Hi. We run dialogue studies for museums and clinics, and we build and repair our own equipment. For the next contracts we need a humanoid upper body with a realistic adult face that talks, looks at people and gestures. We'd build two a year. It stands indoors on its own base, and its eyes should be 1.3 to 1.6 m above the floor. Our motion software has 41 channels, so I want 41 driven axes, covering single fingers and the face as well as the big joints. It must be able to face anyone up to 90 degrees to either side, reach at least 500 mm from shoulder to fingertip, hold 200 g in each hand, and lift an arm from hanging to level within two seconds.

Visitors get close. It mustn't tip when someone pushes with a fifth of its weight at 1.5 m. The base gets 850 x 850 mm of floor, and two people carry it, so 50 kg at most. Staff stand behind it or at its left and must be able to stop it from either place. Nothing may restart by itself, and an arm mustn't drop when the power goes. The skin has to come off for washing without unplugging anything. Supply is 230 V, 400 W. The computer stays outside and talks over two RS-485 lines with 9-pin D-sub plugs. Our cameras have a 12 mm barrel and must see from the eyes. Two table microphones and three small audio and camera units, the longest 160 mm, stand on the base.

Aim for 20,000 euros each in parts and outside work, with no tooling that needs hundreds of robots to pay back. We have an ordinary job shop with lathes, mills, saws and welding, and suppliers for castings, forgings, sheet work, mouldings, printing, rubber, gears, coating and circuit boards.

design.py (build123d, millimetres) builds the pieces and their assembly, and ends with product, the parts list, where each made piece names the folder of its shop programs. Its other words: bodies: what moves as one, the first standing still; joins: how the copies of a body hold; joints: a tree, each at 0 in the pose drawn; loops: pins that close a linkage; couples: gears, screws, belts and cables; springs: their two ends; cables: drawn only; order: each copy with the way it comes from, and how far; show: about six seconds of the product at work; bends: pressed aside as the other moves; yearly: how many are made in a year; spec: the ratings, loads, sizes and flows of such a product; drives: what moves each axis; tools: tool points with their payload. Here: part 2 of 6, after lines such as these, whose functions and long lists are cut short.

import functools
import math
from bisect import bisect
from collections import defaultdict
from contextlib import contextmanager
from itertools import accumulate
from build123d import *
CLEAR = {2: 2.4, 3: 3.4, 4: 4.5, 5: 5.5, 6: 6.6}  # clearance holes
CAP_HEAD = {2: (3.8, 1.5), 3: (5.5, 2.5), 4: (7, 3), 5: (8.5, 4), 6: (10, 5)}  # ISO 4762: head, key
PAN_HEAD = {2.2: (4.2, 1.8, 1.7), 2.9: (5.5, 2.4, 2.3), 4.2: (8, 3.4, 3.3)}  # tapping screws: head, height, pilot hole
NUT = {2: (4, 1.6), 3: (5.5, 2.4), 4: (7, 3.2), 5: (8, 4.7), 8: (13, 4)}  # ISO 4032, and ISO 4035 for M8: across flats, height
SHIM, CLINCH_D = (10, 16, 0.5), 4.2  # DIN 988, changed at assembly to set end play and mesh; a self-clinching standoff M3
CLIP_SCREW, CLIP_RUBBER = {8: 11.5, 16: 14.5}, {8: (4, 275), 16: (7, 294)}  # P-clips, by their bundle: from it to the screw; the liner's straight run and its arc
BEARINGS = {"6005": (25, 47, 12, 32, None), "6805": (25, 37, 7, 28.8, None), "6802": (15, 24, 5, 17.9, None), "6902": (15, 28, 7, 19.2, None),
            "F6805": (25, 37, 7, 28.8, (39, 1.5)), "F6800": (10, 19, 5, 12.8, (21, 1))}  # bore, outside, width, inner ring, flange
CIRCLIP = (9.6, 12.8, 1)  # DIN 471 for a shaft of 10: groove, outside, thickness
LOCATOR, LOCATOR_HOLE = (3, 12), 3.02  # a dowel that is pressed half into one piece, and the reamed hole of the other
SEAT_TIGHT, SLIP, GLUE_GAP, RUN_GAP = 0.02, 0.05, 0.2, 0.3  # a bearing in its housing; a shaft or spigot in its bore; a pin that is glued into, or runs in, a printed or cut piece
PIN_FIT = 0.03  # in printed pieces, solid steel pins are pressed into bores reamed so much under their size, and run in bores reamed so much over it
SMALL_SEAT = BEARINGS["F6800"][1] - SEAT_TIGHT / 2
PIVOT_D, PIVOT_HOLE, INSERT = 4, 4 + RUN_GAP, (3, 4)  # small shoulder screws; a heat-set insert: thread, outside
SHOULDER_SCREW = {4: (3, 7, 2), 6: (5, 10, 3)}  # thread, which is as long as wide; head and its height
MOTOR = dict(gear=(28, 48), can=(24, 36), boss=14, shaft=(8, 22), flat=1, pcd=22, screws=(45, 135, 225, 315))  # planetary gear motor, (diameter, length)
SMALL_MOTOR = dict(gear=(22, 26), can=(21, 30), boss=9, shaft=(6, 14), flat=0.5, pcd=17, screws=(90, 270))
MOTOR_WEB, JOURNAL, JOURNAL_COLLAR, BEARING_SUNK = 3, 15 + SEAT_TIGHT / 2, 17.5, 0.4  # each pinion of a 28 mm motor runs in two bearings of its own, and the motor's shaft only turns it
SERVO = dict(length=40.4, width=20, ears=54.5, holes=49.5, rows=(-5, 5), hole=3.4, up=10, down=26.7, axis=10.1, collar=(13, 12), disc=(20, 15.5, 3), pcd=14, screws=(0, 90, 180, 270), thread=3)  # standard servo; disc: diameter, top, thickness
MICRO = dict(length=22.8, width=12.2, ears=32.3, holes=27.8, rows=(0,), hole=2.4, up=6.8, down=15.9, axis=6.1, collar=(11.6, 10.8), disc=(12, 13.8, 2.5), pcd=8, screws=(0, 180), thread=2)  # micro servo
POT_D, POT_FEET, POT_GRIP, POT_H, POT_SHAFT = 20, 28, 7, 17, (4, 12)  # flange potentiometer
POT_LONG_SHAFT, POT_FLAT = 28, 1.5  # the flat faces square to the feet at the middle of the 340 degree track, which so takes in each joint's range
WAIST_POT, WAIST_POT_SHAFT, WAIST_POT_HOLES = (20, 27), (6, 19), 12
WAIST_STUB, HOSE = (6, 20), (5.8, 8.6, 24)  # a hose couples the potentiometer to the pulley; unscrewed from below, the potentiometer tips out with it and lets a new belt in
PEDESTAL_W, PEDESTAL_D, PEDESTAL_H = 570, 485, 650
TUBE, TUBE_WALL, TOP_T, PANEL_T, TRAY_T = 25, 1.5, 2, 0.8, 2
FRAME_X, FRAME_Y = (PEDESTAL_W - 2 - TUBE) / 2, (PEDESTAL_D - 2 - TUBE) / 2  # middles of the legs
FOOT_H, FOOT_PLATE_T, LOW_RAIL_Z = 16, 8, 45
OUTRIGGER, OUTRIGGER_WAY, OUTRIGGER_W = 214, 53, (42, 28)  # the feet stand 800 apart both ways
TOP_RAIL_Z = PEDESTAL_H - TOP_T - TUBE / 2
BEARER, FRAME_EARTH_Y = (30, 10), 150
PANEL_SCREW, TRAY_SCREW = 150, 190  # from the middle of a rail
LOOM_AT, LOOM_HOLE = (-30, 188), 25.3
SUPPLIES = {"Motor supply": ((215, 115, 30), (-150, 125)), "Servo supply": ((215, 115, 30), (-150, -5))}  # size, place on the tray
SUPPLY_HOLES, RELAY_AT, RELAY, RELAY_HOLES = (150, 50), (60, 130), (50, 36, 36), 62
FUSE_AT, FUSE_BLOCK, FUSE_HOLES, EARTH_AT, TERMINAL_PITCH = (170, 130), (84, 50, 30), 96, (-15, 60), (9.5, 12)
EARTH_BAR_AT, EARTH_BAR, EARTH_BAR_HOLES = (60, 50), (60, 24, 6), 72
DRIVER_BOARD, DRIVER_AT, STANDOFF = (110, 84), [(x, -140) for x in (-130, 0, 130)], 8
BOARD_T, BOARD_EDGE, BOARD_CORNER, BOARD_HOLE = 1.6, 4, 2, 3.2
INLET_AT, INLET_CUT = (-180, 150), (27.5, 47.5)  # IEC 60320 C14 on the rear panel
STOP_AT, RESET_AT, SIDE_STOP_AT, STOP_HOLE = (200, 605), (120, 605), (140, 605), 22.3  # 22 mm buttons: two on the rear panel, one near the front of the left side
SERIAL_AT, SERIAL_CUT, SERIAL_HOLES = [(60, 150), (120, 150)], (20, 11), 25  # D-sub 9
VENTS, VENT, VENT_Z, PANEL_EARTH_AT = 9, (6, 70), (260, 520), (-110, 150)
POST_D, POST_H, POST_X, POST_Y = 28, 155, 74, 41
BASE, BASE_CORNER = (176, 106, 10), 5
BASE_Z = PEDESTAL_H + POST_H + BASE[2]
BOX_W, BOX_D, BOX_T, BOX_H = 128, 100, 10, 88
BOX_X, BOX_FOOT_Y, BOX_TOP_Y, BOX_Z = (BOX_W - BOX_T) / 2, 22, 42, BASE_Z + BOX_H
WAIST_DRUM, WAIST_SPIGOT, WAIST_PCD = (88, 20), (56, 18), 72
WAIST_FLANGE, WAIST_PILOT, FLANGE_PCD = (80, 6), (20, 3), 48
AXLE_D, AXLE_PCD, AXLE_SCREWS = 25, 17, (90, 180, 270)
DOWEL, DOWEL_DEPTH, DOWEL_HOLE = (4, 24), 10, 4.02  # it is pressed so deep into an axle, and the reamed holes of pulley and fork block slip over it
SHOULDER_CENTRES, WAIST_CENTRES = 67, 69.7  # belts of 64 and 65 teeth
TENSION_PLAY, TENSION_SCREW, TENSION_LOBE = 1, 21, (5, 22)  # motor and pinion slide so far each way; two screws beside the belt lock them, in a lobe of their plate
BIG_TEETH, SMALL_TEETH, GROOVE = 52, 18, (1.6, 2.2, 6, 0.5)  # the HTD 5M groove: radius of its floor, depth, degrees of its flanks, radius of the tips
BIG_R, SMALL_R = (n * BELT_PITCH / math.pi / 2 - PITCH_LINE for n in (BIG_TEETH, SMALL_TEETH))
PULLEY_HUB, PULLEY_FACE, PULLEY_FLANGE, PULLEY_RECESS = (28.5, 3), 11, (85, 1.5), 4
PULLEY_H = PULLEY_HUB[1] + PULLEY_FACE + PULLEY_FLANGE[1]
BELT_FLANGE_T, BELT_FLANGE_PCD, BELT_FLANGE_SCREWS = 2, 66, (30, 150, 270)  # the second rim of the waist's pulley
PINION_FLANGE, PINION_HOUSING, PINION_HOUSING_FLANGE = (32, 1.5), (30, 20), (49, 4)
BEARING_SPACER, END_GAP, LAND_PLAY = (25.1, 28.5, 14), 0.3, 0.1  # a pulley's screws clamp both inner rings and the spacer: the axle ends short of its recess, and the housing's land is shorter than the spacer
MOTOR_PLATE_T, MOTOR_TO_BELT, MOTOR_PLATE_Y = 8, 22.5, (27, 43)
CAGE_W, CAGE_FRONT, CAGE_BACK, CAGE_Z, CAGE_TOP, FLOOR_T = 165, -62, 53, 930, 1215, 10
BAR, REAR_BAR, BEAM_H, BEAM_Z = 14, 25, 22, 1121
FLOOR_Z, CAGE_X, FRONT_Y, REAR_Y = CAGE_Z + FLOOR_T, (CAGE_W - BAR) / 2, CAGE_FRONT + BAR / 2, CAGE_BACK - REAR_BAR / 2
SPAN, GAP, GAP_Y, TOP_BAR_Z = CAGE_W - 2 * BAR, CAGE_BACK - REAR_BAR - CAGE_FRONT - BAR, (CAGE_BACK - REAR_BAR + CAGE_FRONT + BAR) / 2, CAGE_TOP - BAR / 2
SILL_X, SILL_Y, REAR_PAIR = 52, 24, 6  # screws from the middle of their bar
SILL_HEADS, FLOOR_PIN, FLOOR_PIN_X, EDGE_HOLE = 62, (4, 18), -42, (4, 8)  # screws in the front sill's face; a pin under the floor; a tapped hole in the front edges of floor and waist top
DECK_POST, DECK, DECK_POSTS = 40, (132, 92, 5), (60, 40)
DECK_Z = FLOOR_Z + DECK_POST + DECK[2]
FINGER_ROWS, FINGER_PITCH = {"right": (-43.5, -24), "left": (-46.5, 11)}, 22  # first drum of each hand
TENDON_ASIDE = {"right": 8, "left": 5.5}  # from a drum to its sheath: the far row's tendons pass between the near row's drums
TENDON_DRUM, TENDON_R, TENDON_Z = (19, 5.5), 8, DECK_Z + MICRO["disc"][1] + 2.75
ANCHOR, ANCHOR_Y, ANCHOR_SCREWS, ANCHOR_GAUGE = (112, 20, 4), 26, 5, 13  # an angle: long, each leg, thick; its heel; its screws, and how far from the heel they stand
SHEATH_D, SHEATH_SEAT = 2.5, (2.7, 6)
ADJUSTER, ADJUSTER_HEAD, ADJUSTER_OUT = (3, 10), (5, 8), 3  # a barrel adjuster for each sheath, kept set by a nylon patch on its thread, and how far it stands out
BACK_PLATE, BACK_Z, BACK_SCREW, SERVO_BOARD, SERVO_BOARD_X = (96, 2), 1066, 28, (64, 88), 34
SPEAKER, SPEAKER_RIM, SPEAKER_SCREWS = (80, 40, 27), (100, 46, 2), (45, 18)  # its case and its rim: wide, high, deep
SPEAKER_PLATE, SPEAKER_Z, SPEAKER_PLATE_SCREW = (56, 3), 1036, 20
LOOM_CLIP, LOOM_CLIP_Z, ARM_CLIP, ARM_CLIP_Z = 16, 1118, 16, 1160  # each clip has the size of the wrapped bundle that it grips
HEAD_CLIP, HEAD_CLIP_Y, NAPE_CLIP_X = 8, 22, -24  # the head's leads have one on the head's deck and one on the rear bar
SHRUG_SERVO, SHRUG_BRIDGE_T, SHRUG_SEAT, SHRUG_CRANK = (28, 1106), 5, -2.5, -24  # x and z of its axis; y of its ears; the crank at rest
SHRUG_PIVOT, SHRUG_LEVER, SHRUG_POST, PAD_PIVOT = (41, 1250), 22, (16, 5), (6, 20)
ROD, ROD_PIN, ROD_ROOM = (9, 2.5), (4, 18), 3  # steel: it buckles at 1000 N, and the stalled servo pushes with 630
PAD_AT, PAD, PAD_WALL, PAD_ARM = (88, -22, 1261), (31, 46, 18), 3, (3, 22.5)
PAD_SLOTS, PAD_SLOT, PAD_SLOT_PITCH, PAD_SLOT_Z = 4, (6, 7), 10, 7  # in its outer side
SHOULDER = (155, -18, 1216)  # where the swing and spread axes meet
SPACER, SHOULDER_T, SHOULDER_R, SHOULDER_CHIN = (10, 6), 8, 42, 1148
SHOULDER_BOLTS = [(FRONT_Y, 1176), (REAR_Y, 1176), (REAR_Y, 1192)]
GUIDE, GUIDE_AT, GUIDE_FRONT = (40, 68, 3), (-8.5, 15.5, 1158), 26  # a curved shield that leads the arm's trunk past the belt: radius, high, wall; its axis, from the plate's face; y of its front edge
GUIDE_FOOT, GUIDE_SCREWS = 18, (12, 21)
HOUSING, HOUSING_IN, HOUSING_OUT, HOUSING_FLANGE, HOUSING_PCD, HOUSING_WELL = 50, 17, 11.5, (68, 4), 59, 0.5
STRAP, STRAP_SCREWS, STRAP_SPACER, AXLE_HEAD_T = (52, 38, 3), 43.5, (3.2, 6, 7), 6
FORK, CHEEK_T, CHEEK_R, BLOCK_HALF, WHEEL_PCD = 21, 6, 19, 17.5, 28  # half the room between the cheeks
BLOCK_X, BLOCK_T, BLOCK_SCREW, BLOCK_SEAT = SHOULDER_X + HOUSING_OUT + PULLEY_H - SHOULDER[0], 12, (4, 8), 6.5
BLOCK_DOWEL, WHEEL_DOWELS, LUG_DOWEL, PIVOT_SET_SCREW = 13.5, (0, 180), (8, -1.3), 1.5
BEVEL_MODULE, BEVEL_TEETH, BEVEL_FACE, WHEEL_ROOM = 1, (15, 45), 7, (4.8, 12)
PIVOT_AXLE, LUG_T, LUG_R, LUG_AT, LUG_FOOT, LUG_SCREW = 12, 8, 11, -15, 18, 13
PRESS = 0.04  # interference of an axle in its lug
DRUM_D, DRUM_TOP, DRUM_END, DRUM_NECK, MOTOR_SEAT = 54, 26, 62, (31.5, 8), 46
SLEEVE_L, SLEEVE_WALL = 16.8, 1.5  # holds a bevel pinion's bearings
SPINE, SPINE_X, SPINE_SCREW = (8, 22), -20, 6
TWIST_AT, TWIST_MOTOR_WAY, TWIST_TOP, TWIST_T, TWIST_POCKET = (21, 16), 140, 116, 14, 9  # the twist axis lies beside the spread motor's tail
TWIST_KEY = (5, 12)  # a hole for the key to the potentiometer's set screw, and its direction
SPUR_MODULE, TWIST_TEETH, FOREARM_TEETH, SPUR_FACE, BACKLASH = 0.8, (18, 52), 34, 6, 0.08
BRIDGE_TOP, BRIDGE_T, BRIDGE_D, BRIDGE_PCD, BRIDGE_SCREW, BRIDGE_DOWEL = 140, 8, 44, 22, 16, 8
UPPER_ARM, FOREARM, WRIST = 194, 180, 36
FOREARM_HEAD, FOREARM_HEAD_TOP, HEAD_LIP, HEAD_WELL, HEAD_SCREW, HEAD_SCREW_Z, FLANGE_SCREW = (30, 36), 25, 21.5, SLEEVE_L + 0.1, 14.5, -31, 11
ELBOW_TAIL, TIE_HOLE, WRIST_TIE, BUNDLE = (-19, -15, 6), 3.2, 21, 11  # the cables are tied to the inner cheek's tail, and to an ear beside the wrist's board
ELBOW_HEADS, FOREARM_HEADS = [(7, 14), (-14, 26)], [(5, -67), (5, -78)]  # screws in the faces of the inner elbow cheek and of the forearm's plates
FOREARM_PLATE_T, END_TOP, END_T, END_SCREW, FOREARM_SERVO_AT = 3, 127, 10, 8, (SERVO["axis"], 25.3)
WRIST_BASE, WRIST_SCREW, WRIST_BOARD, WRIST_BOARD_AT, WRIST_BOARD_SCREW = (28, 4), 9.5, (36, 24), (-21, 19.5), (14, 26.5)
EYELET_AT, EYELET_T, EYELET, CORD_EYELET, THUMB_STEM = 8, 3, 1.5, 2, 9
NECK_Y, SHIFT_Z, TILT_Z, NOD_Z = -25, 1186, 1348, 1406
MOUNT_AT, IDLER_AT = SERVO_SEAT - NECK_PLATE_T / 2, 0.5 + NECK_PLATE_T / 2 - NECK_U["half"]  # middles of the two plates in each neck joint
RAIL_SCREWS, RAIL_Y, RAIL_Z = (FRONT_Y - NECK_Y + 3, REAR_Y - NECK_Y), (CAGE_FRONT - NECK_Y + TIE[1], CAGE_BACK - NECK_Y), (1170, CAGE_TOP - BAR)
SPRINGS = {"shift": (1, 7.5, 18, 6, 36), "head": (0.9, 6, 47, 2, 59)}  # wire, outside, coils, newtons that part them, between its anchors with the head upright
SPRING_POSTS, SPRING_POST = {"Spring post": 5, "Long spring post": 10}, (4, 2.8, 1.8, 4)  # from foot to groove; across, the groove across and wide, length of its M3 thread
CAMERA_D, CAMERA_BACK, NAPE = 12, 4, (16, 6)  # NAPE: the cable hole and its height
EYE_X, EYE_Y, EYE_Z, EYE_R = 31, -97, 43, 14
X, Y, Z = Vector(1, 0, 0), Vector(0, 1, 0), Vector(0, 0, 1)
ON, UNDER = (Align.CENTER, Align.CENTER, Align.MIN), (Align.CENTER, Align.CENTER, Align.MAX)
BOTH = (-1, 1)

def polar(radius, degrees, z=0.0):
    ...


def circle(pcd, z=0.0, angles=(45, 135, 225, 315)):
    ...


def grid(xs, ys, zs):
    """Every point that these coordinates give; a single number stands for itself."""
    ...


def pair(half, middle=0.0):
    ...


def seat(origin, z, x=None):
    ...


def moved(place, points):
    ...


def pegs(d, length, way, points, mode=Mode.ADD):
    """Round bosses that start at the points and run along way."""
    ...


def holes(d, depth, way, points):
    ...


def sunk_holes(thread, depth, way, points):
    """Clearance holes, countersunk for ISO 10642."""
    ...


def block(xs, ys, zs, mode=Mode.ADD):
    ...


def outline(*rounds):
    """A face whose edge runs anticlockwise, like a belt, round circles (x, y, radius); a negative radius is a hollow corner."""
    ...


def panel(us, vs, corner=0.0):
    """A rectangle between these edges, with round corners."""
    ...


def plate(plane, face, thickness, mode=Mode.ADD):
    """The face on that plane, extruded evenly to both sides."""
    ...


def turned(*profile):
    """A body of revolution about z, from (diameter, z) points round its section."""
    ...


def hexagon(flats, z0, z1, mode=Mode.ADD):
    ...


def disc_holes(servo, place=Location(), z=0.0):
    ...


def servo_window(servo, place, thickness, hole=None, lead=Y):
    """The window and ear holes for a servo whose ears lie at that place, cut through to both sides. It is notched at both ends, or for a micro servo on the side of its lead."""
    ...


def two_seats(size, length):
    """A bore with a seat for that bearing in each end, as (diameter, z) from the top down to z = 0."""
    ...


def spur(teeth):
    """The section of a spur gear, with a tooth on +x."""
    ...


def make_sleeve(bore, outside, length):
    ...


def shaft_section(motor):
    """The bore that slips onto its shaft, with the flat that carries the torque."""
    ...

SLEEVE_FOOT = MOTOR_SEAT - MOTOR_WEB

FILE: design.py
def make_barrel_adjuster():
    """Its head stands on z = 0."""
    (thread, length), (head, high), (socket, deep), bore = ADJUSTER, ADJUSTER_HEAD, SHEATH_SEAT, 1.2
    with BuildPart() as adjuster:
        turned((bore, -length), (thread - 0.6, -length), (thread, 0.3 - length), (thread, 0), (head, 0), (head, high), (socket, high), (socket, high - deep), (bore, high - deep))
    return adjuster.part


def make_spring_post(reach):
    """Its foot stands on z = 0."""
    d, groove, wide, thread = SPRING_POST
    low, high = pair(wide / 2, reach)
    with BuildPart() as post:
        turned((0, -thread), (2.4, -thread), (3, 0.3 - thread), (3, 0), (d, 0), (d, low), (groove, low), (groove, high), (d, high), (d, high + 1), (0, high + 1))
        hexagon(NUT[3][0], 0, 1.5)
    return post.part


HOOK_ROOM = SPRING_POST[1] / 2 + 0.1  # from the middle of an anchor to the inside of the eye on it


def make_spring(kind, centres):
    """An extension spring as fitted: its anchors lie along x, one at the origin and one above it. Its coils are drawn as a tube."""
    wire, outside, *_ = SPRINGS[kind]
    coil, eye = (outside - wire) / 2, outside / 2 - wire - HOOK_ROOM
    low, high = pair(centres / 2 - eye - 0.6 * coil, centres / 2)
    with BuildPart() as spring:
        turned((outside - 2 * wire, low), (outside, low), (outside, high), (outside - 2 * wire, high))
        with Locations(*[seat((0, 0, z), X, Y) for z in (eye, centres - eye)]):
            Torus(coil, wire / 2)
    return spring.part


def make_camera():
    """Looks along +z from the eye's centre; its front continues the ball."""
    with BuildPart() as camera:
        Sphere(EYE_R)
        pegs(CAMERA_D, EYE_R, Z, [(0, 0, CAMERA_BACK)], Mode.INTERSECT)
        holes(5, 1, -Z, [(0, 0, EYE_R)])  # the lens
    return camera.part


# ======== Pedestal
def square_tube(length):
    plate(Plane.XY, panel(pair(TUBE / 2), pair(TUBE / 2), 2), length)
    plate(Plane.XY, panel(pair(TUBE / 2 - TUBE_WALL), pair(TUBE / 2 - TUBE_WALL), 0.5), length, Mode.SUBTRACT)


def make_leg():
    with BuildPart() as leg:
        square_tube(PEDESTAL_H - TOP_T - FOOT_H - FOOT_PLATE_T)
    return leg.part


def make_long_rail():
    with BuildPart() as rail:
        square_tube(2 * FRAME_X - TUBE)
        holes(PAN_HEAD[4.2][2], 3, -X, grid(TUBE / 2, 0, pair(PANEL_SCREW)))
    return rail.part


def make_short_rail():
    with BuildPart() as rail:
        square_tube(2 * FRAME_Y - TUBE)
        holes(PAN_HEAD[4.2][2], 3, -X, grid(TUBE / 2, 0, pair(PANEL_SCREW)))
        holes(PAN_HEAD[4.2][2], 3, -Y, grid(0, TUBE / 2, pair(TRAY_SCREW)))
    return rail.part


def make_bearer():
    with BuildPart() as bearer:
        Box(BEARER[0], 2 * FRAME_Y - TUBE, BEARER[1])
        holes(CLEAR[6], BEARER[1], Z, grid(0, pair(POST_Y), -BEARER[1] / 2))
        holes(4, BEARER[1], Z, [(0, FRAME_EARTH_Y, -BEARER[1] / 2)])
    return bearer.part


def make_foot_plate():
    """An outrigger: the leg stands on the origin, and the foot screws into its far end."""
    with BuildPart() as foot:
        plate(Plane.XY, outline((0, 0, OUTRIGGER_W[0] / 2), (OUTRIGGER, 0, OUTRIGGER_W[1] / 2)), FOOT_PLATE_T)
        with Locations((OUTRIGGER, 0)):
            Hole(4)
    return foot.part


def make_pedestal_top():
    with BuildPart() as top:
        plate(Plane.XY, panel(pair(PEDESTAL_W / 2), pair(PEDESTAL_D / 2), 3), TOP_T)
        with GridLocations(2 * POST_X, 2 * POST_Y, 2, 2):
            Hole(CLEAR[6] / 2)
        with Locations(LOOM_AT):
            Hole(LOOM_HOLE / 2)
    return top.part


PANEL_Z = (LOW_RAIL_Z - TUBE / 2, PEDESTAL_H - TOP_T - 1)


def panel_screws(face=0.0):
    return grid(pair(PANEL_SCREW), face, (LOW_RAIL_Z, TOP_RAIL_Z))


def cover(half):
    """The coat is masked round its earth stud."""
    plate(Plane.XZ, panel(pair(half), PANEL_Z, 2), PANEL_T)
    holes(CLEAR[4], 2, Y, [*panel_screws(-1), (PANEL_EARTH_AT[0], -1, PANEL_EARTH_AT[1])])


def make_front_panel():
    with BuildPart() as front:
        cover(FRAME_X - TUBE / 2 - 2)
        for x in pair(POST_X):  # notches for the bearers
            block(pair(BEARER[0] / 2 + 5, x), (-1, 1), (PEDESTAL_H - TOP_T - BEARER[1] - 5, PEDESTAL_H), Mode.SUBTRACT)
    return front.part


def make_side_panel():
    with BuildPart() as side:
        cover(FRAME_Y + TUBE / 2 - 1)
    return side.part


def make_stop_panel():
    with BuildPart() as side:
        cover(FRAME_Y + TUBE / 2 - 1)
        holes(STOP_HOLE, 2, Y, [(SIDE_STOP_AT[0], -1, SIDE_STOP_AT[1])])
    return side.part


def make_rear_panel():
    with BuildPart() as rear:
        cover(FRAME_X + TUBE / 2 - 1)
        holes(STOP_HOLE, 2, Y, [(x, -1, z) for x, z in (STOP_AT, RESET_AT)])
        for (x, z), (wide, high) in ((INLET_AT, INLET_CUT), *((at, SERIAL_CUT) for at in SERIAL_AT)):
            block(pair(wide / 2, x), (-1, 1), pair(high / 2, z), Mode.SUBTRACT)
        holes(CLEAR[3], 2, Y, [p for x, z in SERIAL_AT for p in grid(pair(SERIAL_HOLES / 2, x), -1, z)])
        with BuildSketch(Plane.XZ):
            with Locations(*[(0, z) for z in VENT_Z]), GridLocations(3 * VENT[0], 0, VENTS, 1):
                SlotOverall(VENT[1], VENT[0], rotation=90)
        extrude(amount=1, both=True, mode=Mode.SUBTRACT)
    return rear.part


def board_holes(size, at=(0, 0), z=0.0):
    return grid(pair(size[0] / 2 - BOARD_EDGE, at[0]), pair(size[1] / 2 - BOARD_EDGE, at[1]), z)


def supply_screws(name, z):
    x, y = SUPPLIES[name][1]
    return grid(pair(SUPPLY_HOLES[0] / 2, x), pair(SUPPLY_HOLES[1] / 2, y), z)


def unit_screws(z):
    return [p for (x, y), apart in ((RELAY_AT, RELAY_HOLES), (FUSE_AT, FUSE_HOLES), (EARTH_BAR_AT, EARTH_BAR_HOLES)) for p in grid(pair(apart / 2, x), y, z)]


def make_tray():
    """Its top lies on z = 0."""
    with BuildPart() as tray:
        plate(Plane.XY.offset(-TRAY_T / 2), panel(pair(FRAME_X + TUBE / 2 - 3), pair(FRAME_Y - TUBE / 2 - 5), 4), TRAY_T)
        holes(CLEAR[4], TRAY_T, -Z, [*grid(pair(FRAME_X), pair(TRAY_SCREW), 0), *(p for name in SUPPLIES for p in supply_screws(name, 0)), *unit_screws(0), (*EARTH_AT, 0)])
        holes(CLINCH_D, TRAY_T, -Z, [p for at in DRIVER_AT for p in board_holes(DRIVER_BOARD, at)])
    return tray.part


def bare_board(size, hole, points):
    plate(Plane.XY.offset(BOARD_T / 2), panel(pair(size[0] / 2), pair(size[1] / 2), BOARD_CORNER), BOARD_T)
    holes(hole, BOARD_T, Z, points)


def make_driver_board():
    with BuildPart() as board:
        bare_board(DRIVER_BOARD, BOARD_HOLE, board_holes(DRIVER_BOARD))
    return board.part


def make_servo_board():
    with BuildPart() as board:
        bare_board(SERVO_BOARD, BOARD_HOLE, board_holes(SERVO_BOARD))
    return board.part


WRIST_BOARD_HOLES = grid(pair(WRIST_BOARD_SCREW[0]), WRIST_BOARD_SCREW[1] - WRIST_BOARD_AT[1], 0)


def make_wrist_board():
    with BuildPart() as board:
        bare_board(WRIST_BOARD, CLEAR[2], WRIST_BOARD_HOLES)
    return board.part


# ======== Waist
def make_post():
    with BuildPart() as post:
        Cylinder(POST_D / 2, POST_H, align=ON)
        chamfer(post.edges().filter_by(GeomType.CIRCLE), 0.5)
        holes(6, 18, Z, [(0, 0, 0)])
        holes(6, 18, -Z, [(0, 0, POST_H)])
    return post.part


def make_base_plate():
    """Its top lies on z = 0."""
    with BuildPart() as base:
        Box(*BASE, align=UNDER)
        chamfer(base.edges().filter_by(Axis.Z), BASE_CORNER)
        sunk_holes(6, BASE[2], -Z, grid(pair(POST_X), pair(POST_Y), 0))
        sunk_holes(5, BASE[2], Z, grid(pair(BOX_X), pair(BOX_FOOT_Y), -BASE[2]))
        sunk_holes(3, BASE[2], Z, grid(pair(WAIST_POT_HOLES / 2), 0, -BASE[2]))
    return base.part


WAIST_PULLEY_Z = BOX_Z - WAIST_SPIGOT[1]
WAIST_MOTOR_Z = WAIST_PULLEY_Z - PULLEY_HUB[1] - PULLEY_FACE - MOTOR_TO_BELT


def make_waist_cheek():
    with BuildPart() as cheek:
        Box(BOX_T, BOX_D, BOX_H - BOX_T, align=ON)
        holes(5, 14, Z, grid(0, pair(BOX_FOOT_Y), 0))
        holes(5, 14, -Z, grid(0, pair(BOX_TOP_Y), BOX_H - BOX_T))
        holes(CLEAR[4], BOX_T, X, grid(-BOX_T / 2, MOTOR_PLATE_Y, WAIST_MOTOR_Z + MOTOR_PLATE_T / 2 - BASE_Z))
    return cheek.part


def make_waist_top():
    with BuildPart() as top:
        Box(BOX_W, BOX_D, BOX_T, align=UNDER)
        Hole(WAIST_SPIGOT[0] / 2)
        holes(CLEAR[5], BOX_T, -Z, [*grid(pair(BOX_X), pair(BOX_TOP_Y), 0), *circle(WAIST_PCD)])
        holes(*EDGE_HOLE, Y, [(0, -BOX_D / 2, -BOX_T / 2)])
    return top.part


def motor_seat(z):
    """The pilot bore and screw holes in a web that lies on a gear motor's face."""
    holes(MOTOR["boss"], MOTOR_WEB, Z, [(0, 0, z)])
    sunk_holes(3, MOTOR_WEB, -Z, circle(MOTOR["pcd"], z + MOTOR_WEB))


def tension_holes(place, thickness):
    """For a pinion's housing and its two screws, which slide along y to tighten the belt."""
    holes(PINION_HOUSING[0] + 2 * TENSION_PLAY, thickness, Plane(place).z_dir, [place.position])
    holes(4 + 2 * TENSION_PLAY, thickness, Plane(place).z_dir, moved(place, grid(pair(TENSION_SCREW), 0, 0)))


def make_waist_motor_plate():
    half, front, (aside, lobe) = BOX_W / 2 - BOX_T, MOTOR_PLATE_Y[0] - 6, TENSION_LOBE
    with BuildPart() as seat_plate:
        plate(Plane.XY.offset(MOTOR_PLATE_T / 2), outline((-half, front, 0), (half, front, 0), (half, BOX_D / 2, 0), (aside, WAIST_CENTRES, lobe), (-aside, WAIST_CENTRES, lobe), (-half, BOX_D / 2, 0)), MOTOR_PLATE_T)
        tension_holes(Pos(0, WAIST_CENTRES), MOTOR_PLATE_T)
        for side in BOTH:
            holes(4, 13, X * -side, grid(side * half, MOTOR_PLATE_Y, MOTOR_PLATE_T / 2))
    return seat_plate.part


def make_waist_drum():
    (d, top), (spigot, low), (_, bore, width, _, _) = WAIST_DRUM, WAIST_SPIGOT, BEARINGS["6005"]
    spigot, bore, step = spigot - SLIP, bore - SEAT_TIGHT, width + LAND_PLAY - low
    with BuildPart() as drum:
        turned((bore + 1, -low), (spigot - 2, -low), (spigot, 1 - low), (spigot, 0), (d, 0), (d, top - 1), (d - 2, top), (bore + 1, top), (bore, top - 0.5),
               (bore, top - width), (bore - 4, top - width), (bore - 4, step), (bore, step), (bore, 0.5 - low))
        holes(5, 14, Z, circle(WAIST_PCD))
    return drum.part


def pulley_end():
    """Three screws and a dowel in the end of an axle, at z = 0."""
    holes(4, 12, Z, circle(AXLE_PCD, 0, AXLE_SCREWS))
    holes(DOWEL[0], DOWEL_DEPTH, Z, circle(AXLE_PCD, 0, (0,)))


WAIST_AXLE_L = CAGE_Z - WAIST_PULLEY_Z + PULLEY_RECESS


def make_waist_axle():
    (flange, t), (pilot, rise), top, collar = WAIST_FLANGE, WAIST_PILOT, WAIST_AXLE_L, BEARINGS["6005"][3] - 1
    with BuildPart() as axle:
        turned((0, 0), (AXLE_D - 1, 0), (AXLE_D, 0.5), (AXLE_D, top - t - 1), (collar, top - t - 1), (collar, top - t), (flange, top - t), (flange, top),
               (pilot - SLIP, top), (pilot - SLIP, top + rise - 0.5), (pilot - 1, top + rise), (0, top + rise))
        pulley_end()
        holes(5, t, -Z, circle(FLANGE_PCD, top))
    return axle.part


def groove_edges(radius):
    """An HTD 5M groove on +x, from rim to rim: a round tip, a flank, the round floor, a flank and a tip."""
    floor, deep, lean, tip = GROOVE
    up, aside = polar(1, lean), polar(1, lean + 90)
    foot = X * (radius - deep + floor) + aside * floor
    centre = foot + aside * tip
    centre += up * (math.sqrt((radius - tip) ** 2 - centre.dot(aside) ** 2) - centre.dot(up))
    side = [centre.normalized() * radius, centre + (centre.normalized() - aside).normalized() * tip, centre - aside * tip, foot]
    other = [Vector(p.X, -p.Y) for p in side[::-1]]
    return [Edge.make_three_point_arc(*side[:3]), Edge.make_line(*side[2:]), Edge.make_three_point_arc(foot, X * (radius - deep), other[0]), Edge.make_line(*other[:2]), Edge.make_three_point_arc(*other[1:])]


def grooves(radius, teeth, z0, z1):
    edges = groove_edges(radius)
    start, end = edges[0] @ 0, edges[-1] @ 1
    groove = Face(Wire([*edges, *Wire.make_polygon([end, end + X, start + X, start], close=False).edges()]))
    extrude([groove.moved(Pos(0, 0, z0) * Rot(0, 0, 360 * k / teeth)) for k in range(teeth)], z1 - z0, dir=Z, mode=Mode.SUBTRACT)


def make_large_pulley():
    """The hub's face lies on z = 0, the flange at the top."""
    (hub, rise), (flange, t), floor = PULLEY_HUB, PULLEY_FLANGE, PULLEY_RECESS + END_GAP
    with BuildPart() as pulley:
        turned((WAIST_STUB[0], floor), (AXLE_D + 0.03, floor), (AXLE_D + 0.03, 0.4), (AXLE_D + 0.8, 0), (hub, 0), (hub, rise), (2 * BIG_R, rise),
               (2 * BIG_R, PULLEY_H - t), (flange, PULLEY_H - t), (flange, PULLEY_H), (WAIST_STUB[0], PULLEY_H))
        grooves(BIG_R, BIG_TEETH, rise, PULLEY_H - t)
        holes(CLEAR[4], PULLEY_H - floor, -Z, circle(AXLE_PCD, PULLEY_H, AXLE_SCREWS))
        holes(DOWEL_HOLE, PULLEY_H - floor, -Z, circle(AXLE_PCD, PULLEY_H, (0,)))
        holes(3, 7, Z, circle(BELT_FLANGE_PCD, rise, BELT_FLANGE_SCREWS))
    return pulley.part


def make_belt_flange():
    with BuildPart() as flange:
        Cylinder(PULLEY_FLANGE[0] / 2, BELT_FLANGE_T, align=UNDER)
        Hole((PULLEY_HUB[0] + RUN_GAP) / 2)
        holes(CLEAR[3], BELT_FLANGE_T, -Z, circle(BELT_FLANGE_PCD, 0, BELT_FLANGE_SCREWS))
    return flange.part


def make_bearing_spacer():
    return make_sleeve(*BEARING_SPACER)


HOUSING_FOOT = 0.5  # over the motor's flange, so that the screws clamp the plate between them
PINION_SEAT = HOUSING_FOOT + BEARING_SUNK


def make_small_pulley():
    """The end of its journal lies on z = 0."""
    (flange, t), collar, teeth = PINION_FLANGE, PINION_HOUSING[1] - 2 * BEARING_SUNK, MOTOR_TO_BELT - PINION_SEAT
    top = teeth + PULLEY_FACE
    with BuildPart() as pulley:
        turned((0, 0), (JOURNAL - 1, 0), (JOURNAL, 0.5), (JOURNAL, collar), (JOURNAL_COLLAR, collar), (JOURNAL_COLLAR, teeth - t), (flange, teeth - t), (flange, teeth),
               (2 * SMALL_R, teeth), (2 * SMALL_R, top), (0, top))
        extrude(shaft_section(MOTOR), top, dir=Z, mode=Mode.SUBTRACT)
        grooves(SMALL_R, SMALL_TEETH, teeth, top)
    return pulley.part


def make_pinion_housing():
    (d, length), (flange, t), face = PINION_HOUSING, PINION_HOUSING_FLANGE, MOTOR_PLATE_T - HOUSING_FOOT
    with BuildPart() as housing:
        turned((d - 1, 0), (d, 0.5), (d, face), (flange, face), (flange, face + t), (d, face + t), (d, length), *two_seats("6802", length))
        holes(CLEAR[4], t, Z, grid(0, pair(TENSION_SCREW), face))
    return housing.part


def make_motor_flange():
    """The motor's own shaft centres it on the pinion's housing."""
    middle = (0, 0, MOTOR["gear"][0] / 2 + 4)
    with BuildPart() as flange:
        plate(Plane.XY.offset(MOTOR_WEB / 2), outline((0, -TENSION_SCREW, 5), middle, (0, TENSION_SCREW, 5), middle), MOTOR_WEB)
        motor_seat(0)
        holes(4, MOTOR_WEB, Z, grid(0, pair(TENSION_SCREW), 0))
    return flange.part


# ======== Chest: some plates are drawn at their height over the floor, about their own middle plane
def floor_screws(z):
    return [*grid(pair(CAGE_X), (FRONT_Y, REAR_Y, *pair(SILL_Y, GAP_Y)), z), *grid(pair(SILL_X), FRONT_Y, z)]


def make_cage_floor():
    with BuildPart() as floor:
        block(pair(CAGE_W / 2), (CAGE_FRONT, CAGE_BACK), (0, FLOOR_T))
        holes(WAIST_PILOT[0], FLOOR_T, Z, [(0, 0, 0)])
        holes(CLEAR[5], FLOOR_T, Z, circle(FLANGE_PCD))
        sunk_holes(5, FLOOR_T, Z, floor_screws(0))
        holes(4, FLOOR_T, Z, grid(pair(DECK_POSTS[0]), pair(DECK_POSTS[1]), 0))
        holes(FLOOR_PIN[0] - SEAT_TIGHT, FLOOR_T, Z, [(FLOOR_PIN_X, FRONT_Y, 0)])
        holes(*EDGE_HOLE, Y, [(0, CAGE_FRONT, FLOOR_T / 2)])
    return floor.part


def upright(depth, bolts, top_screws):
    block(pair(BAR / 2), pair(depth / 2), (0, CAGE_TOP - FLOOR_Z))
    holes(5, 14, Z, [(0, 0, 0)])
    holes(CLEAR[5], BAR, X, grid(-BAR / 2, 0, [z - FLOOR_Z for _, z in bolts]))
    holes(CLEAR[4], BAR, X, grid(-BAR / 2, top_screws, TOP_BAR_Z - FLOOR_Z))


def make_front_upright():
    with BuildPart() as bar:
        upright(BAR, SHOULDER_BOLTS[:1], 0)
        holes(4, 10, Y, grid(0, -BAR / 2, pair(SPEAKER_PLATE_SCREW, SPEAKER_Z - FLOOR_Z)))
        sunk_holes(4, BAR, Y, [(0, -BAR / 2, BEAM_Z - FLOOR_Z)])
    return bar.part


def make_rear_upright():
    with BuildPart() as bar:
        upright(REAR_BAR, SHOULDER_BOLTS[1:], pair(REAR_PAIR))
        sunk_holes(4, REAR_BAR, -Y, [(0, REAR_BAR / 2, BEAM_Z - FLOOR_Z)])
        holes(4, 10, -Y, grid(0, REAR_BAR / 2, pair(BACK_SCREW, BACK_Z - FLOOR_Z)))
        holes(5, 12, -Y, [(0, REAR_BAR / 2, ARM_CLIP_Z - CLIP_SCREW[ARM_CLIP] - FLOOR_Z)])
    return bar.part


def make_front_sill():
    with BuildPart() as sill:
        Box(SPAN, BAR, BAR, align=ON)
        holes(5, BAR, Z, grid(pair(SILL_X), 0, 0))
        holes(4, BAR, Y, grid(pair(SILL_HEADS), -BAR / 2, BAR / 2))
    return sill.part


def make_side_sill():
    with BuildPart() as sill:
        Box(BAR, GAP, BAR, align=ON)
        holes(5, BAR, Z, grid(0, pair(SILL_Y), 0))
    return sill.part


def top_bar(depth, ends, rail_y):
    Box(SPAN, depth, BAR)
    for side in BOTH:
        holes(4, 14, X * -side, grid(side * SPAN / 2, ends, 0))
    sunk_holes(3, BAR, -Z, grid((MOUNT_AT, IDLER_AT), rail_y + NECK_Y, BAR / 2))


def make_front_bar():
    with BuildPart() as bar:
        top_bar(BAR, 0, RAIL_SCREWS[0] - FRONT_Y)
    return bar.part


def make_rear_bar():
    with BuildPart() as bar:
        top_bar(REAR_BAR, pair(REAR_PAIR), RAIL_SCREWS[1] - REAR_Y)
        holes(3, 10, Y, [p for x in pair(SHRUG_PIVOT[0]) for p in grid(pair(4, x), -REAR_BAR / 2, 0)])
        holes(5, 9, -Y, [(NAPE_CLIP_X - CLIP_SCREW[HEAD_CLIP], REAR_BAR / 2, 0)])
    return bar.part


BRIDGE_Y, BRIDGE_ZS = SHRUG_SEAT - SHRUG_BRIDGE_T / 2, pair(6, BEAM_Z)


def make_side_beam():
    with BuildPart() as beam:
        Box(BAR, GAP, BEAM_H)
        for side in BOTH:
            holes(4, 14, Y * -side, [(0, side * GAP / 2, 0)])
        holes(CLEAR[3], BAR, X, grid(-BAR / 2, BRIDGE_Y - GAP_Y, [z - BEAM_Z for z in BRIDGE_ZS]))
    return beam.part


def make_shrug_bridge():
    (x, z), top, low = SHRUG_SERVO, BEAM_Z + BEAM_H / 2, BEAM_Z - BEAM_H / 2
    hanger = [(x - 17, low - 3, -3), (x - 11, z - 37, 3), (x + 11, z - 37, 3), (x + 17, low - 3, -3)]
    with BuildPart() as bridge:
        plate(Plane.XZ, outline((-SPAN / 2, low, 0), *[(-u, v, r) for u, v, r in hanger[::-1]], *hanger, (SPAN / 2, low, 0), (SPAN / 2, top, 0), (-SPAN / 2, top, 0)), SHRUG_BRIDGE_T)
        for side in BOTH:
            servo_window(SERVO, seat((side * x, 0, z), Y, Z), SHRUG_BRIDGE_T)
            holes(3, 9, X * -side, grid(side * SPAN / 2, 0, BRIDGE_ZS))
    return bridge.part


ROD_FOOT = Vector(SHRUG_SERVO) + polar(SERVO["pcd"] / 2, SHRUG_CRANK)
ROD_HEAD = Vector(SHRUG_PIVOT[0] + SHRUG_LEVER, SHRUG_PIVOT[1])
ROD_Y = SHRUG_SEAT + SERVO["disc"][1] + ROD_ROOM / 2


def make_shrug_rod():
    length = (ROD_HEAD - ROD_FOOT).length
    with BuildPart() as rod:
        plate(Plane.XY, outline((0, 0, ROD[0] / 2), (length, 0, ROD[0] / 2)), ROD[1])
        with Locations((0, 0), (length, 0)):
            Hole(PIVOT_HOLE / 2)
    return rod.part


def make_shrug_post():
    """Its pivot is the origin."""
    (wide, t), foot = SHRUG_POST, TOP_BAR_Z - SHRUG_PIVOT[1]
    with BuildPart() as post:
        plate(Plane.XZ, outline((2 - wide / 2, foot - 4, 2), (wide / 2 - 2, foot - 4, 2), (0, 0, 6)), t)
        holes(SHOULDER_SCREW[PAD_PIVOT[0]][0], t, Y, [(0, -t / 2, 0)])
        holes(CLEAR[3], t, Y, grid(pair(4), -t / 2, foot))
    return post.part

def make_shoulder_pad_left():
    """The element that shrugs; its pivot lies on the y axis."""
    centre = Vector(PAD_AT) - Vector(SHRUG_PIVOT[0], 0, SHRUG_PIVOT[1])

    def dome(depth):
        a, b, high = (v - depth for v in PAD)
        return Solid.make_loft([Wire([Edge.make_ellipse(a * math.cos(t), b * math.cos(t), Plane(centre + Z * (high * math.sin(t) - 0.3 * depth * (t == 0))))]) for t in (0, 0.3, 0.6, 0.9, 1.2, 1.45)])

    outside, room = dome(0), split(dome(PAD_WALL), Plane.XZ)  # it stays solid where the arm joins
    with BuildPart() as pad:
        add(outside)
        add(room, mode=Mode.SUBTRACT)
        with BuildSketch(Plane.YZ.offset(centre.X + PAD[0])):
            with Locations((centre.Y, centre.Z + PAD_SLOT_Z)), GridLocations(PAD_SLOT_PITCH, 0, PAD_SLOTS, 1):
                RectangleRounded(*PAD_SLOT, 1.5)
        extrude(amount=-PAD[0], mode=Mode.SUBTRACT)
        plate(Plane.XZ.offset(-sum(PAD_ARM) / 2), outline((0, 0, 6), (SHRUG_LEVER + 2, 0, 6), (centre.X + 8, centre.Z + 3, 3), (centre.X - 10, centre.Z + 4, 3)), PAD_ARM[1] - PAD_ARM[0])
        plate(Plane.XZ.offset(-ROD_Y), outline((SHRUG_LEVER, 0, ROD[0] / 2 + 1), (SHRUG_LEVER, -ROD[0], ROD[0])), ROD_ROOM, Mode.SUBTRACT)  # a fork for the rod
        holes(PAD_PIVOT[0] + RUN_GAP, PAD_PIVOT[1], Y, [(0, PAD_ARM[0], 0)])
        holes(ROD_PIN[0] - PIN_FIT, PAD_PIVOT[1], Y, [(SHRUG_LEVER, PAD_ARM[0], 0)])
    return pad.part


def make_shoulder_pad_right():
    return mirror(make_shoulder_pad_left(), Plane.YZ)


FINGERS = ["thumb", "index", "middle", "ring", "little"]


def finger_servo(hand, finger):
    x, y = FINGER_ROWS[hand]
    return seat((x + FINGER_PITCH * FINGERS.index(finger), y, 0), Z, Y)


def anchor_screws(heel, z):
    return grid([FINGER_PITCH * (k - (ANCHOR_SCREWS - 1) / 2) for k in range(ANCHOR_SCREWS)], heel + ANCHOR_GAUGE, z)


def make_finger_deck():
    with BuildPart() as deck:
        plate(Plane.XY.offset(-DECK[2] / 2), panel(pair(DECK[0] / 2), pair(DECK[1] / 2), 3), DECK[2])
        for hand in FINGER_ROWS:
            for finger in FINGERS:
                servo_window(MICRO, finger_servo(hand, finger), DECK[2])
        holes(CLEAR[4], DECK[2], -Z, grid(pair(DECK_POSTS[0]), pair(DECK_POSTS[1]), 0))
        holes(4, DECK[2], -Z, anchor_screws(ANCHOR_Y, 0))
    return deck.part


def make_deck_post():
    """Male and female M4."""
    with BuildPart() as post:
        hexagon(7, 0, DECK_POST)
        pegs(4, 8, -Z, [(0, 0, 0)])
        holes(4, 10, -Z, [(0, 0, DECK_POST)])
    return post.part


def tendon_x(hand, finger):
    return finger_servo(hand, finger).position.X + TENDON_ASIDE[hand]


def adjuster_places(y, z):
    return [Vector(tendon_x(hand, finger), y, z) for hand in FINGER_ROWS for finger in FINGERS]


def make_sheath_anchor():
    """Its heel lies on the x axis."""
    length, leg, t = ANCHOR
    with BuildPart() as anchor:
        block(pair(length / 2), (0, leg), (0, t))
        block(pair(length / 2), (0, t), (0, leg))
        holes(ADJUSTER[0], t, Y, adjuster_places(0, TENDON_Z - DECK_Z))
        holes(CLEAR[4], t, Z, anchor_screws(0, 0))
    return anchor.part


def make_tendon_drum():
    """The tendon is tied on through two holes in the rim."""
    (d, high), core = TENDON_DRUM, 2 * TENDON_R - 0.6
    with BuildPart() as drum:
        turned((0, 0), (d, 0), (d, high / 2 - 1), (core, high / 2 - 1), (core, high / 2 + 1), (d, high / 2 + 1), (d, high), (0, high))
        holes(CLEAR[2], high, Z, disc_holes(MICRO))
        holes(EYELET, high / 2, -Z, circle(core - 0.2, high, pair(15, 270)))
    return drum.part


def make_speaker_plate():
    (high, t), (wide, tall, _) = SPEAKER_PLATE, SPEAKER
    with BuildPart() as front:
        plate(Plane.XZ, panel(pair(CAGE_W / 2), pair(high / 2), 3), t)
        block(pair(wide / 2 + 0.5), pair(t), pair(tall / 2 + 0.5), Mode.SUBTRACT)
        holes(CLEAR[4], t, Y, grid(pair(CAGE_X), -t / 2, pair(SPEAKER_PLATE_SCREW)))
        holes(3, t, Y, grid(pair(SPEAKER_SCREWS[0]), -t / 2, pair(SPEAKER_SCREWS[1])))
    return front.part


def make_back_plate():
    with BuildPart() as back:
        plate(Plane.XZ, panel(pair(CAGE_W / 2), pair(BACK_PLATE[0] / 2), 3), BACK_PLATE[1])
        plate(Plane.XZ, panel((-8, CLIP_SCREW[LOOM_CLIP] + 8), (0, LOOM_CLIP_Z - BACK_Z + 8), 3), BACK_PLATE[1])
        holes(CLEAR[5], 4, Y, [(CLIP_SCREW[LOOM_CLIP], -2, LOOM_CLIP_Z - BACK_Z)])
        holes(CLEAR[4], 4, Y, grid(pair(CAGE_X), -2, pair(BACK_SCREW)))
        holes(CLINCH_D, 4, Y, [(p.X, -2, p.Y) for x in pair(SERVO_BOARD_X) for p in board_holes(SERVO_BOARD, (x, 0))])
    return back.part


# ======== Shoulder
def make_shoulder_plate():
    """The swing axis is the x axis."""
    (_, y, z), (aside, lobe) = SHOULDER, TENSION_LOBE
    front, back, chin, top, face = CAGE_FRONT - y, CAGE_BACK - y, SHOULDER_CHIN - z, CAGE_TOP - z, seat((-SHOULDER_T / 2, 0, 0), X, Y)
    with BuildPart() as cheek:
        plate(Plane.YZ, outline((front + 3, chin + 3, 3), (-aside - lobe - 6, chin - 5, -5), (-aside, -SHOULDER_CENTRES, lobe), (aside, -SHOULDER_CENTRES, lobe), (back - 8, -42, 8), (back - 8, top - 12, 8), (0, 0, SHOULDER_R), (front + 3, top - 3, 3)), SHOULDER_T)
        holes(HOUSING, SHOULDER_T, X, [face.position])
        holes(4, SHOULDER_T, X, moved(face, circle(HOUSING_PCD)))
        holes(CLEAR[5], SHOULDER_T, X, [(-SHOULDER_T / 2, u - y, v - z) for u, v in SHOULDER_BOLTS])
        holes(4, SHOULDER_T, X, [(-SHOULDER_T / 2, u - y, GUIDE_AT[2] - z) for u in GUIDE_SCREWS])
        tension_holes(face * Pos(0, -SHOULDER_CENTRES), SHOULDER_T)
    return cheek.part


def make_trunk_guide():
    """Its foot lies on x = 0."""
    (radius, high, wall), (x, y, _) = GUIDE, GUIDE_AT
    with BuildPart() as guide:
        with Locations((x, y)):
            Cylinder(radius, high)
            Cylinder(radius - wall, high, mode=Mode.SUBTRACT)
        block((0, radius), (GUIDE_FRONT, y + radius), pair(high / 2), Mode.INTERSECT)
        fillet(guide.faces().filter_by(GeomType.CYLINDER).sort_by(SortBy.AREA)[-1].edges().sort_by(Axis.X)[1:], wall - 1)
        with BuildSketch(*[Plane.XY.offset(z) for z in pair((GUIDE_FOOT - wall) / 2)]):  # two ribs
            with Locations((x, y)):
                Circle(radius - wall + 0.5)
            add(panel((0, radius), (GUIDE_FRONT, y + radius)), mode=Mode.INTERSECT)
        extrude(amount=wall / 2, both=True)
        plate(Plane.YZ.offset(wall / 2), panel((GUIDE_SCREWS[0] - 4, y + radius - wall), pair(GUIDE_FOOT / 2)), wall)
        holes(CLEAR[4], wall, X, grid(0, GUIDE_SCREWS, 0))
    return guide.part


def make_shoulder_housing():
    """Its flange seats on z = 0."""
    (flange, t), bore, width, d = HOUSING_FLANGE, BEARINGS["6805"][1] - SEAT_TIGHT, BEARINGS["6805"][2], HOUSING - SLIP
    step = HOUSING_WELL + width + LAND_PLAY - HOUSING_IN
    with BuildPart() as housing:
        turned((bore + 1, -HOUSING_IN), (d - 1, -HOUSING_IN), (d, 0.5 - HOUSING_IN), (d, 0), (flange, 0), (flange, t), (HOUSING - 4, t), (HOUSING - 4, HOUSING_OUT), (bore + 1, HOUSING_OUT),
               (bore, HOUSING_OUT - 0.5), (bore, HOUSING_OUT - width), (bore - 2.5, HOUSING_OUT - width), (bore - 2.5, step), (bore, step), (bore, 0.5 - HOUSING_IN))
        holes(CLEAR[4], t, Z, circle(HOUSING_PCD))
        holes(3, 9, Z, grid(0, pair(STRAP_SCREWS / 2), -HOUSING_IN))
    return housing.part


SWING_AXLE_L = PULLEY_RECESS + HOUSING_OUT + HOUSING_IN - HOUSING_WELL


def make_shoulder_axle():
    head, top = PULLEY_HUB[0], SWING_AXLE_L + AXLE_HEAD_T
    with BuildPart() as axle:
        turned((0, 0), (AXLE_D - 1, 0), (AXLE_D, 0.5), (AXLE_D, SWING_AXLE_L), (head, SWING_AXLE_L), (head, top), (0, top))
        pulley_end()
        holes(POT_SHAFT[0], 10, -Z, [(0, 0, top)])
        holes(3, head, X, [(0, 0, top - AXLE_HEAD_T / 2)])
    return axle.part


def make_sensor_strap():
    long, wide, t = STRAP
    with BuildPart() as strap:
        plate(Plane.XY, outline((0, 4 - long / 2, 4), (wide / 2 - 5, 0, 5), (0, long / 2 - 4, 4), (5 - wide / 2, 0, 5)), t)
        Hole(4)
        holes(CLEAR[3], t, Z, grid(0, pair(STRAP_SCREWS / 2), -t / 2))
        holes(3, t, Z, grid(pair(POT_FEET / 2), 0, -t / 2))
    return strap.part


BLOCK_FACE = seat((BLOCK_X, 0, 0), X, Y)


def fork_fixings(y):
    """The screws and the dowels of a cheek."""
    return [grid(BLOCK_X + BLOCK_SCREW[0], y, pair(half)) for half in (BLOCK_SCREW[1], BLOCK_DOWEL)]


def make_fork_block():
    """Drawn about the shoulder's centre."""
    with BuildPart() as root:
        block((BLOCK_X, BLOCK_X + BLOCK_T), pair(FORK), pair(BLOCK_HALF))
        block((BLOCK_X + BLOCK_SEAT + 1, 0), WHEEL_ROOM, pair(BLOCK_HALF), Mode.SUBTRACT)
        holes(CLEAR[4], BLOCK_T, X, moved(BLOCK_FACE, circle(AXLE_PCD, 0, AXLE_SCREWS)))
        holes(CAP_HEAD[4][0] + 1, BLOCK_T, X, moved(BLOCK_FACE, circle(AXLE_PCD, BLOCK_SEAT, AXLE_SCREWS)))
        holes(DOWEL_HOLE, BLOCK_T, X, moved(BLOCK_FACE, circle(AXLE_PCD, 0, (0,))))
        for side in BOTH:
            screws, dowels = fork_fixings(side * FORK)
            holes(4, 13, Y * -side, screws)
            holes(LOCATOR[0], LOCATOR[1] / 2 + 1, Y * -side, dowels)
    return root.part


def cheek(face, fixings, geared):
    """A cheek across y, with its bearing seat at the origin; a geared one takes the bevel wheel and the potentiometer."""
    near, (screws, dowels) = seat((0, -CHEEK_T / 2, 0), Y, -Z), fixings(-CHEEK_T / 2)
    plate(Plane.XZ, face, CHEEK_T)
    holes(SMALL_SEAT, CHEEK_T, Y, [near.position])
    holes(CLEAR[4], CHEEK_T, Y, screws)
    holes(LOCATOR_HOLE, CHEEK_T, Y, dowels)
    if geared:
        holes(LOCATOR_HOLE, CHEEK_T, Y, moved(near, circle(WHEEL_PCD, 0, WHEEL_DOWELS)))
        holes(CLEAR[3], CHEEK_T, Y, moved(near, circle(WHEEL_PCD)))
        holes(3, CHEEK_T, Y, moved(near, grid(0, pair(POT_FEET / 2), 0)))


def fork_face():
    return outline((BLOCK_X, -CHEEK_R, 0), (CHEEK_R - 5, 5 - CHEEK_R, 5), (CHEEK_R - 5, CHEEK_R - 5, 5), (BLOCK_X, CHEEK_R, 0))


def make_front_cheek():
    with BuildPart() as front:
        cheek(fork_face(), fork_fixings, False)
    return front.part


def make_rear_cheek():
    with BuildPart() as rear:
        cheek(fork_face(), fork_fixings, True)
    return rear.part


AXLE_STEP = FORK - 1 - SHIM[2]


def make_pivot_axle():
    """For spread and elbow: the lug is pressed against the collar, and the potentiometer enters at +z."""
    journal, end, stop = BEARINGS["F6800"][0], FORK + 4, LUG_AT + LUG_T / 2
    with BuildPart() as axle:
        turned((0, -end), (journal - 1, -end), (journal, 0.5 - end), (journal, -AXLE_STEP), (PIVOT_AXLE - 0.6, -AXLE_STEP), (PIVOT_AXLE + PRESS, 0.5 - AXLE_STEP), (PIVOT_AXLE + PRESS, stop), (PIVOT_AXLE + 2, stop),
               (PIVOT_AXLE + 2, stop + 2), (PIVOT_AXLE, stop + 2), (PIVOT_AXLE, AXLE_STEP), (journal, AXLE_STEP), (journal, end - 0.5), (journal - 1, end), (0, end))
        holes(POT_SHAFT[0], POT_LONG_SHAFT - 1, -Z, [(0, 0, end)])
        holes(3, PIVOT_AXLE, X, [(0, 0, PIVOT_SET_SCREW)])
    return axle.part


# ======== Upper arm: drawn about the shoulder's centre, hanging down
def lug_dowels(y, z=-DRUM_TOP):
    return grid(pair(LUG_DOWEL[0]), y + LUG_DOWEL[1], z)


def make_arm_lug():
    with BuildPart() as lug:
        plate(Plane.XZ, outline((-LUG_FOOT, -DRUM_TOP, 0), (LUG_FOOT, -DRUM_TOP, 0), (LUG_FOOT - 3, 12 - DRUM_TOP, 3), (0, 0, LUG_R), (3 - LUG_FOOT, 12 - DRUM_TOP, 3)), LUG_T)
        holes(PIVOT_AXLE, LUG_T, Y, [(0, -LUG_T / 2, 0)])
        holes(4, 12, Z, grid(pair(LUG_SCREW), 0, -DRUM_TOP))
        holes(LOCATOR_HOLE, LOCATOR[1] / 2 + 1, Z, lug_dowels(0))
    return lug.part


def sleeve_d(size):
    return BEARINGS[size][1] + 2 * SLEEVE_WALL


def pinion_sleeve(size):
    d = sleeve_d(size) - SLIP
    turned((d - 0.6, 0), (d, 0.3), (d, SLEEVE_L - 0.3), (d - 0.6, SLEEVE_L), *two_seats(size, SLEEVE_L))


def make_spread_sleeve():
    with BuildPart() as sleeve:
        pinion_sleeve("6902")
    return sleeve.part


def make_arm_drum_left():
    """The pinion's sleeve stands on the web, and the lug keeps it in."""
    gear, well, neck, end = MOTOR["gear"][0] + 0.2, sleeve_d("6902"), DRUM_NECK[0], DRUM_END + DRUM_NECK[1]
    with BuildPart() as drum:
        turned((0, -MOTOR_SEAT), (gear, -MOTOR_SEAT), (gear, 0.5 - end), (gear + 1, -end), (neck, -end), (neck, -DRUM_END), (DRUM_D - 3, -DRUM_END), (DRUM_D, 1.5 - DRUM_END),
               (DRUM_D, -DRUM_TOP - 0.5), (DRUM_D - 1, -DRUM_TOP), (well + 0.6, -DRUM_TOP), (well, -DRUM_TOP - 0.3), (well, -SLEEVE_FOOT), (0, -SLEEVE_FOOT))
        motor_seat(-MOTOR_SEAT)
        holes(CLEAR[4], DRUM_END - DRUM_TOP, -Z, [*grid(pair(LUG_SCREW), LUG_AT, -DRUM_TOP), *grid(SPINE_X, pair(SPINE_SCREW), -DRUM_TOP)])
        holes(LOCATOR[0], LOCATOR[1] / 2 + 1, -Z, lug_dowels(LUG_AT))
    return drum.part


def make_arm_drum_right():
    return mirror(make_arm_drum_left(), Plane.XZ)


def make_arm_spine():
    with BuildPart() as spine:
        block(pair(SPINE[0] / 2), pair(SPINE[1] / 2), (-TWIST_TOP, -DRUM_END))
        holes(4, 14, -Z, grid(0, pair(SPINE_SCREW), -DRUM_END))
        holes(4, 14, Z, grid(0, pair(SPINE_SCREW), -TWIST_TOP))
    return spine.part


TWIST_MOTOR_AT = tuple(Vector(TWIST_AT) + polar(SPUR_MODULE * sum(TWIST_TEETH) / 2, TWIST_MOTOR_WAY))[:2]
TWIST_MOTOR = seat((*TWIST_MOTOR_AT, -TWIST_TOP - TWIST_POCKET), -Z, X)


def make_twist_housing_left():
    (x, y), edge = TWIST_AT, SPINE_X - SPINE[0] / 2 + 2
    with BuildPart() as housing:
        plate(Plane.XY.offset(-TWIST_TOP - TWIST_T / 2), outline((edge, -8, 3), (0, 0, 16), (x, y - POT_FEET / 2, 6), (x, y, 14), (x, y + POT_FEET / 2, 6), (*TWIST_MOTOR_AT, 14), (edge, 8, 3)), TWIST_T)
        holes(MOTOR["can"][0] + 0.5, TWIST_T, -Z, [(0, 0, -TWIST_TOP)])
        holes(SMALL_SEAT, TWIST_T, -Z, [(x, y, -TWIST_TOP)])
        holes(SMALL_MOTOR["gear"][0] + 0.4, TWIST_POCKET, -Z, [(*TWIST_MOTOR_AT, -TWIST_TOP)])
        holes(SMALL_MOTOR["boss"], TWIST_T, -Z, [(*TWIST_MOTOR_AT, -TWIST_TOP)])
        sunk_holes(3, TWIST_T - TWIST_POCKET, Z, moved(TWIST_MOTOR, circle(SMALL_MOTOR["pcd"], TWIST_T - TWIST_POCKET, SMALL_MOTOR["screws"])))
        holes(CLEAR[4], TWIST_T, -Z, grid(SPINE_X, pair(SPINE_SCREW), -TWIST_TOP))
        holes(3, 9, -Z, grid(x, pair(POT_FEET / 2, y), -TWIST_TOP))
        holes(TWIST_KEY[0], 15, polar(1, TWIST_KEY[1]), [(x, y, -TWIST_TOP - TWIST_T / 2)])
    return housing.part


def make_twist_housing_right():
    return mirror(make_twist_housing_left(), Plane.XZ)


def spindle_blank(teeth, housing, hub):
    """A gear under a journal for two flanged bearings, a shim and a circlip; the housing's lower face is z = 0."""
    journal, clip, tip = BEARINGS["F6800"][0], housing + 1 + SHIM[2], SPUR_MODULE * (teeth + 2)
    low = -2 - SPUR_FACE
    foot = [(journal - SLIP, low - hub), (BRIDGE_PCD + 8, low - hub), (BRIDGE_PCD + 8, low)] if hub else [(journal - SLIP, low)]
    turned((0, low - hub - 3), (journal - 1, low - hub - 3), (journal - SLIP, low - hub - 2.5), *foot, (tip, low), (tip, -2), (journal + 2, -2), (journal + 2, -1), (journal, -1),
           (journal, clip), (CIRCLIP[0], clip), (CIRCLIP[0], clip + 1.1), (journal, clip + 1.1), (journal, clip + 2), (journal - 1, clip + 2.5), (0, clip + 2.5))


def cut_teeth(teeth, z0, z1):
    extrude((Face(Wire.make_circle(SPUR_MODULE * teeth)) - spur(teeth)).faces()[0].moved(Pos(0, 0, z0)), z1 - z0, dir=Z, mode=Mode.SUBTRACT)


TWIST_HUB = BRIDGE_TOP - TWIST_TOP - TWIST_T - 2 - SPUR_FACE
BRIDGE_SCREWS = (0, 120, 240)


def make_twist_spindle():
    with BuildPart() as spindle:
        spindle_blank(TWIST_TEETH[1], TWIST_T, TWIST_HUB)
        cut_teeth(TWIST_TEETH[1], -2 - SPUR_FACE, -2)
        holes(4, SPUR_FACE + TWIST_HUB, -Z, circle(BRIDGE_PCD, -2, BRIDGE_SCREWS))
        holes(POT_SHAFT[0], 17, -Z, [(0, 0, TWIST_T + 3.5 + SHIM[2])])
        holes(3, BEARINGS["F6800"][0], X, [(0, 0, TWIST_T / 2)])
    return spindle.part


def make_twist_pinion():
    with BuildPart() as pinion:
        extrude(spur(TWIST_TEETH[0]), SPUR_FACE + 1, dir=Z)
        extrude(shaft_section(SMALL_MOTOR), SPUR_FACE + 1, dir=Z, mode=Mode.SUBTRACT)
    return pinion.part


def make_elbow_bridge():
    with BuildPart() as bridge:
        Box(2 * FORK, BRIDGE_D, BRIDGE_T, align=UNDER)
        Hole(BEARINGS["F6800"][0] / 2)
        holes(CLEAR[4], BRIDGE_T, -Z, circle(BRIDGE_PCD, 0, BRIDGE_SCREWS))
        for side in BOTH:
            holes(4, 9, X * -side, grid(side * FORK, pair(BRIDGE_SCREW), -BRIDGE_T / 2))
            holes(LOCATOR[0], LOCATOR[1] / 2 + 1, X * -side, grid(side * FORK, pair(BRIDGE_DOWEL), -BRIDGE_T / 2))
    return bridge.part


def elbow_fixings(y):
    return [grid(pair(half), y, UPPER_ARM - BRIDGE_TOP - BRIDGE_T / 2) for half in (BRIDGE_SCREW, BRIDGE_DOWEL)]


def elbow_face(tail):
    top = UPPER_ARM - BRIDGE_TOP
    return outline((0, 0, CHEEK_R), (BRIDGE_D / 2 - 2, top - 2, 2), (2 - BRIDGE_D / 2, top - 2, 2), *tail)


def make_inner_elbow_cheek():
    with BuildPart() as inner:
        cheek(elbow_face([ELBOW_TAIL]), elbow_fixings, False)
        holes(TIE_HOLE, CHEEK_T, Y, [(ELBOW_TAIL[0], -CHEEK_T / 2, ELBOW_TAIL[1])])
        holes(3, CHEEK_T, Y, [(x, -CHEEK_T / 2, z) for x, z in ELBOW_HEADS])
    return inner.part


def make_outer_elbow_cheek():
    with BuildPart() as outer:
        cheek(elbow_face([]), elbow_fixings, True)
    return outer.part


# ======== Forearm: drawn about the elbow, hanging down
END_SCREW_Z = -END_TOP - END_T / 2


def make_forearm_head():
    """The pinion's sleeve goes in from below, up to a lip."""
    wide, deep = FOREARM_HEAD
    with BuildPart() as head:
        plate(Plane.YZ.offset(LUG_AT), outline((-deep / 2, -FOREARM_HEAD_TOP, 0), (deep / 2, -FOREARM_HEAD_TOP, 0), (0, 0, LUG_R + 1)), LUG_T)
        block(pair(wide / 2), pair(deep / 2), (-SLEEVE_FOOT, -FOREARM_HEAD_TOP))
        holes(PIVOT_AXLE, LUG_T, X, [(LUG_AT - LUG_T / 2, 0, 0)])
        holes(HEAD_LIP, SLEEVE_FOOT - FOREARM_HEAD_TOP, Z, [(0, 0, -SLEEVE_FOOT)])
        holes(sleeve_d("6802"), HEAD_WELL, Z, [(0, 0, -SLEEVE_FOOT)])
        holes(3, 8.5, Z, grid(pair(FLANGE_SCREW), pair(HEAD_SCREW), -SLEEVE_FOOT))
        for side in BOTH:
            holes(3, 8.5, X * -side, grid(side * wide / 2, pair(HEAD_SCREW), HEAD_SCREW_Z))
    return head.part


def make_elbow_sleeve():
    with BuildPart() as sleeve:
        pinion_sleeve("6802")
    return sleeve.part


ELBOW_FLANGE_SCREWS = grid(pair(HEAD_SCREW), pair(FLANGE_SCREW), 0)
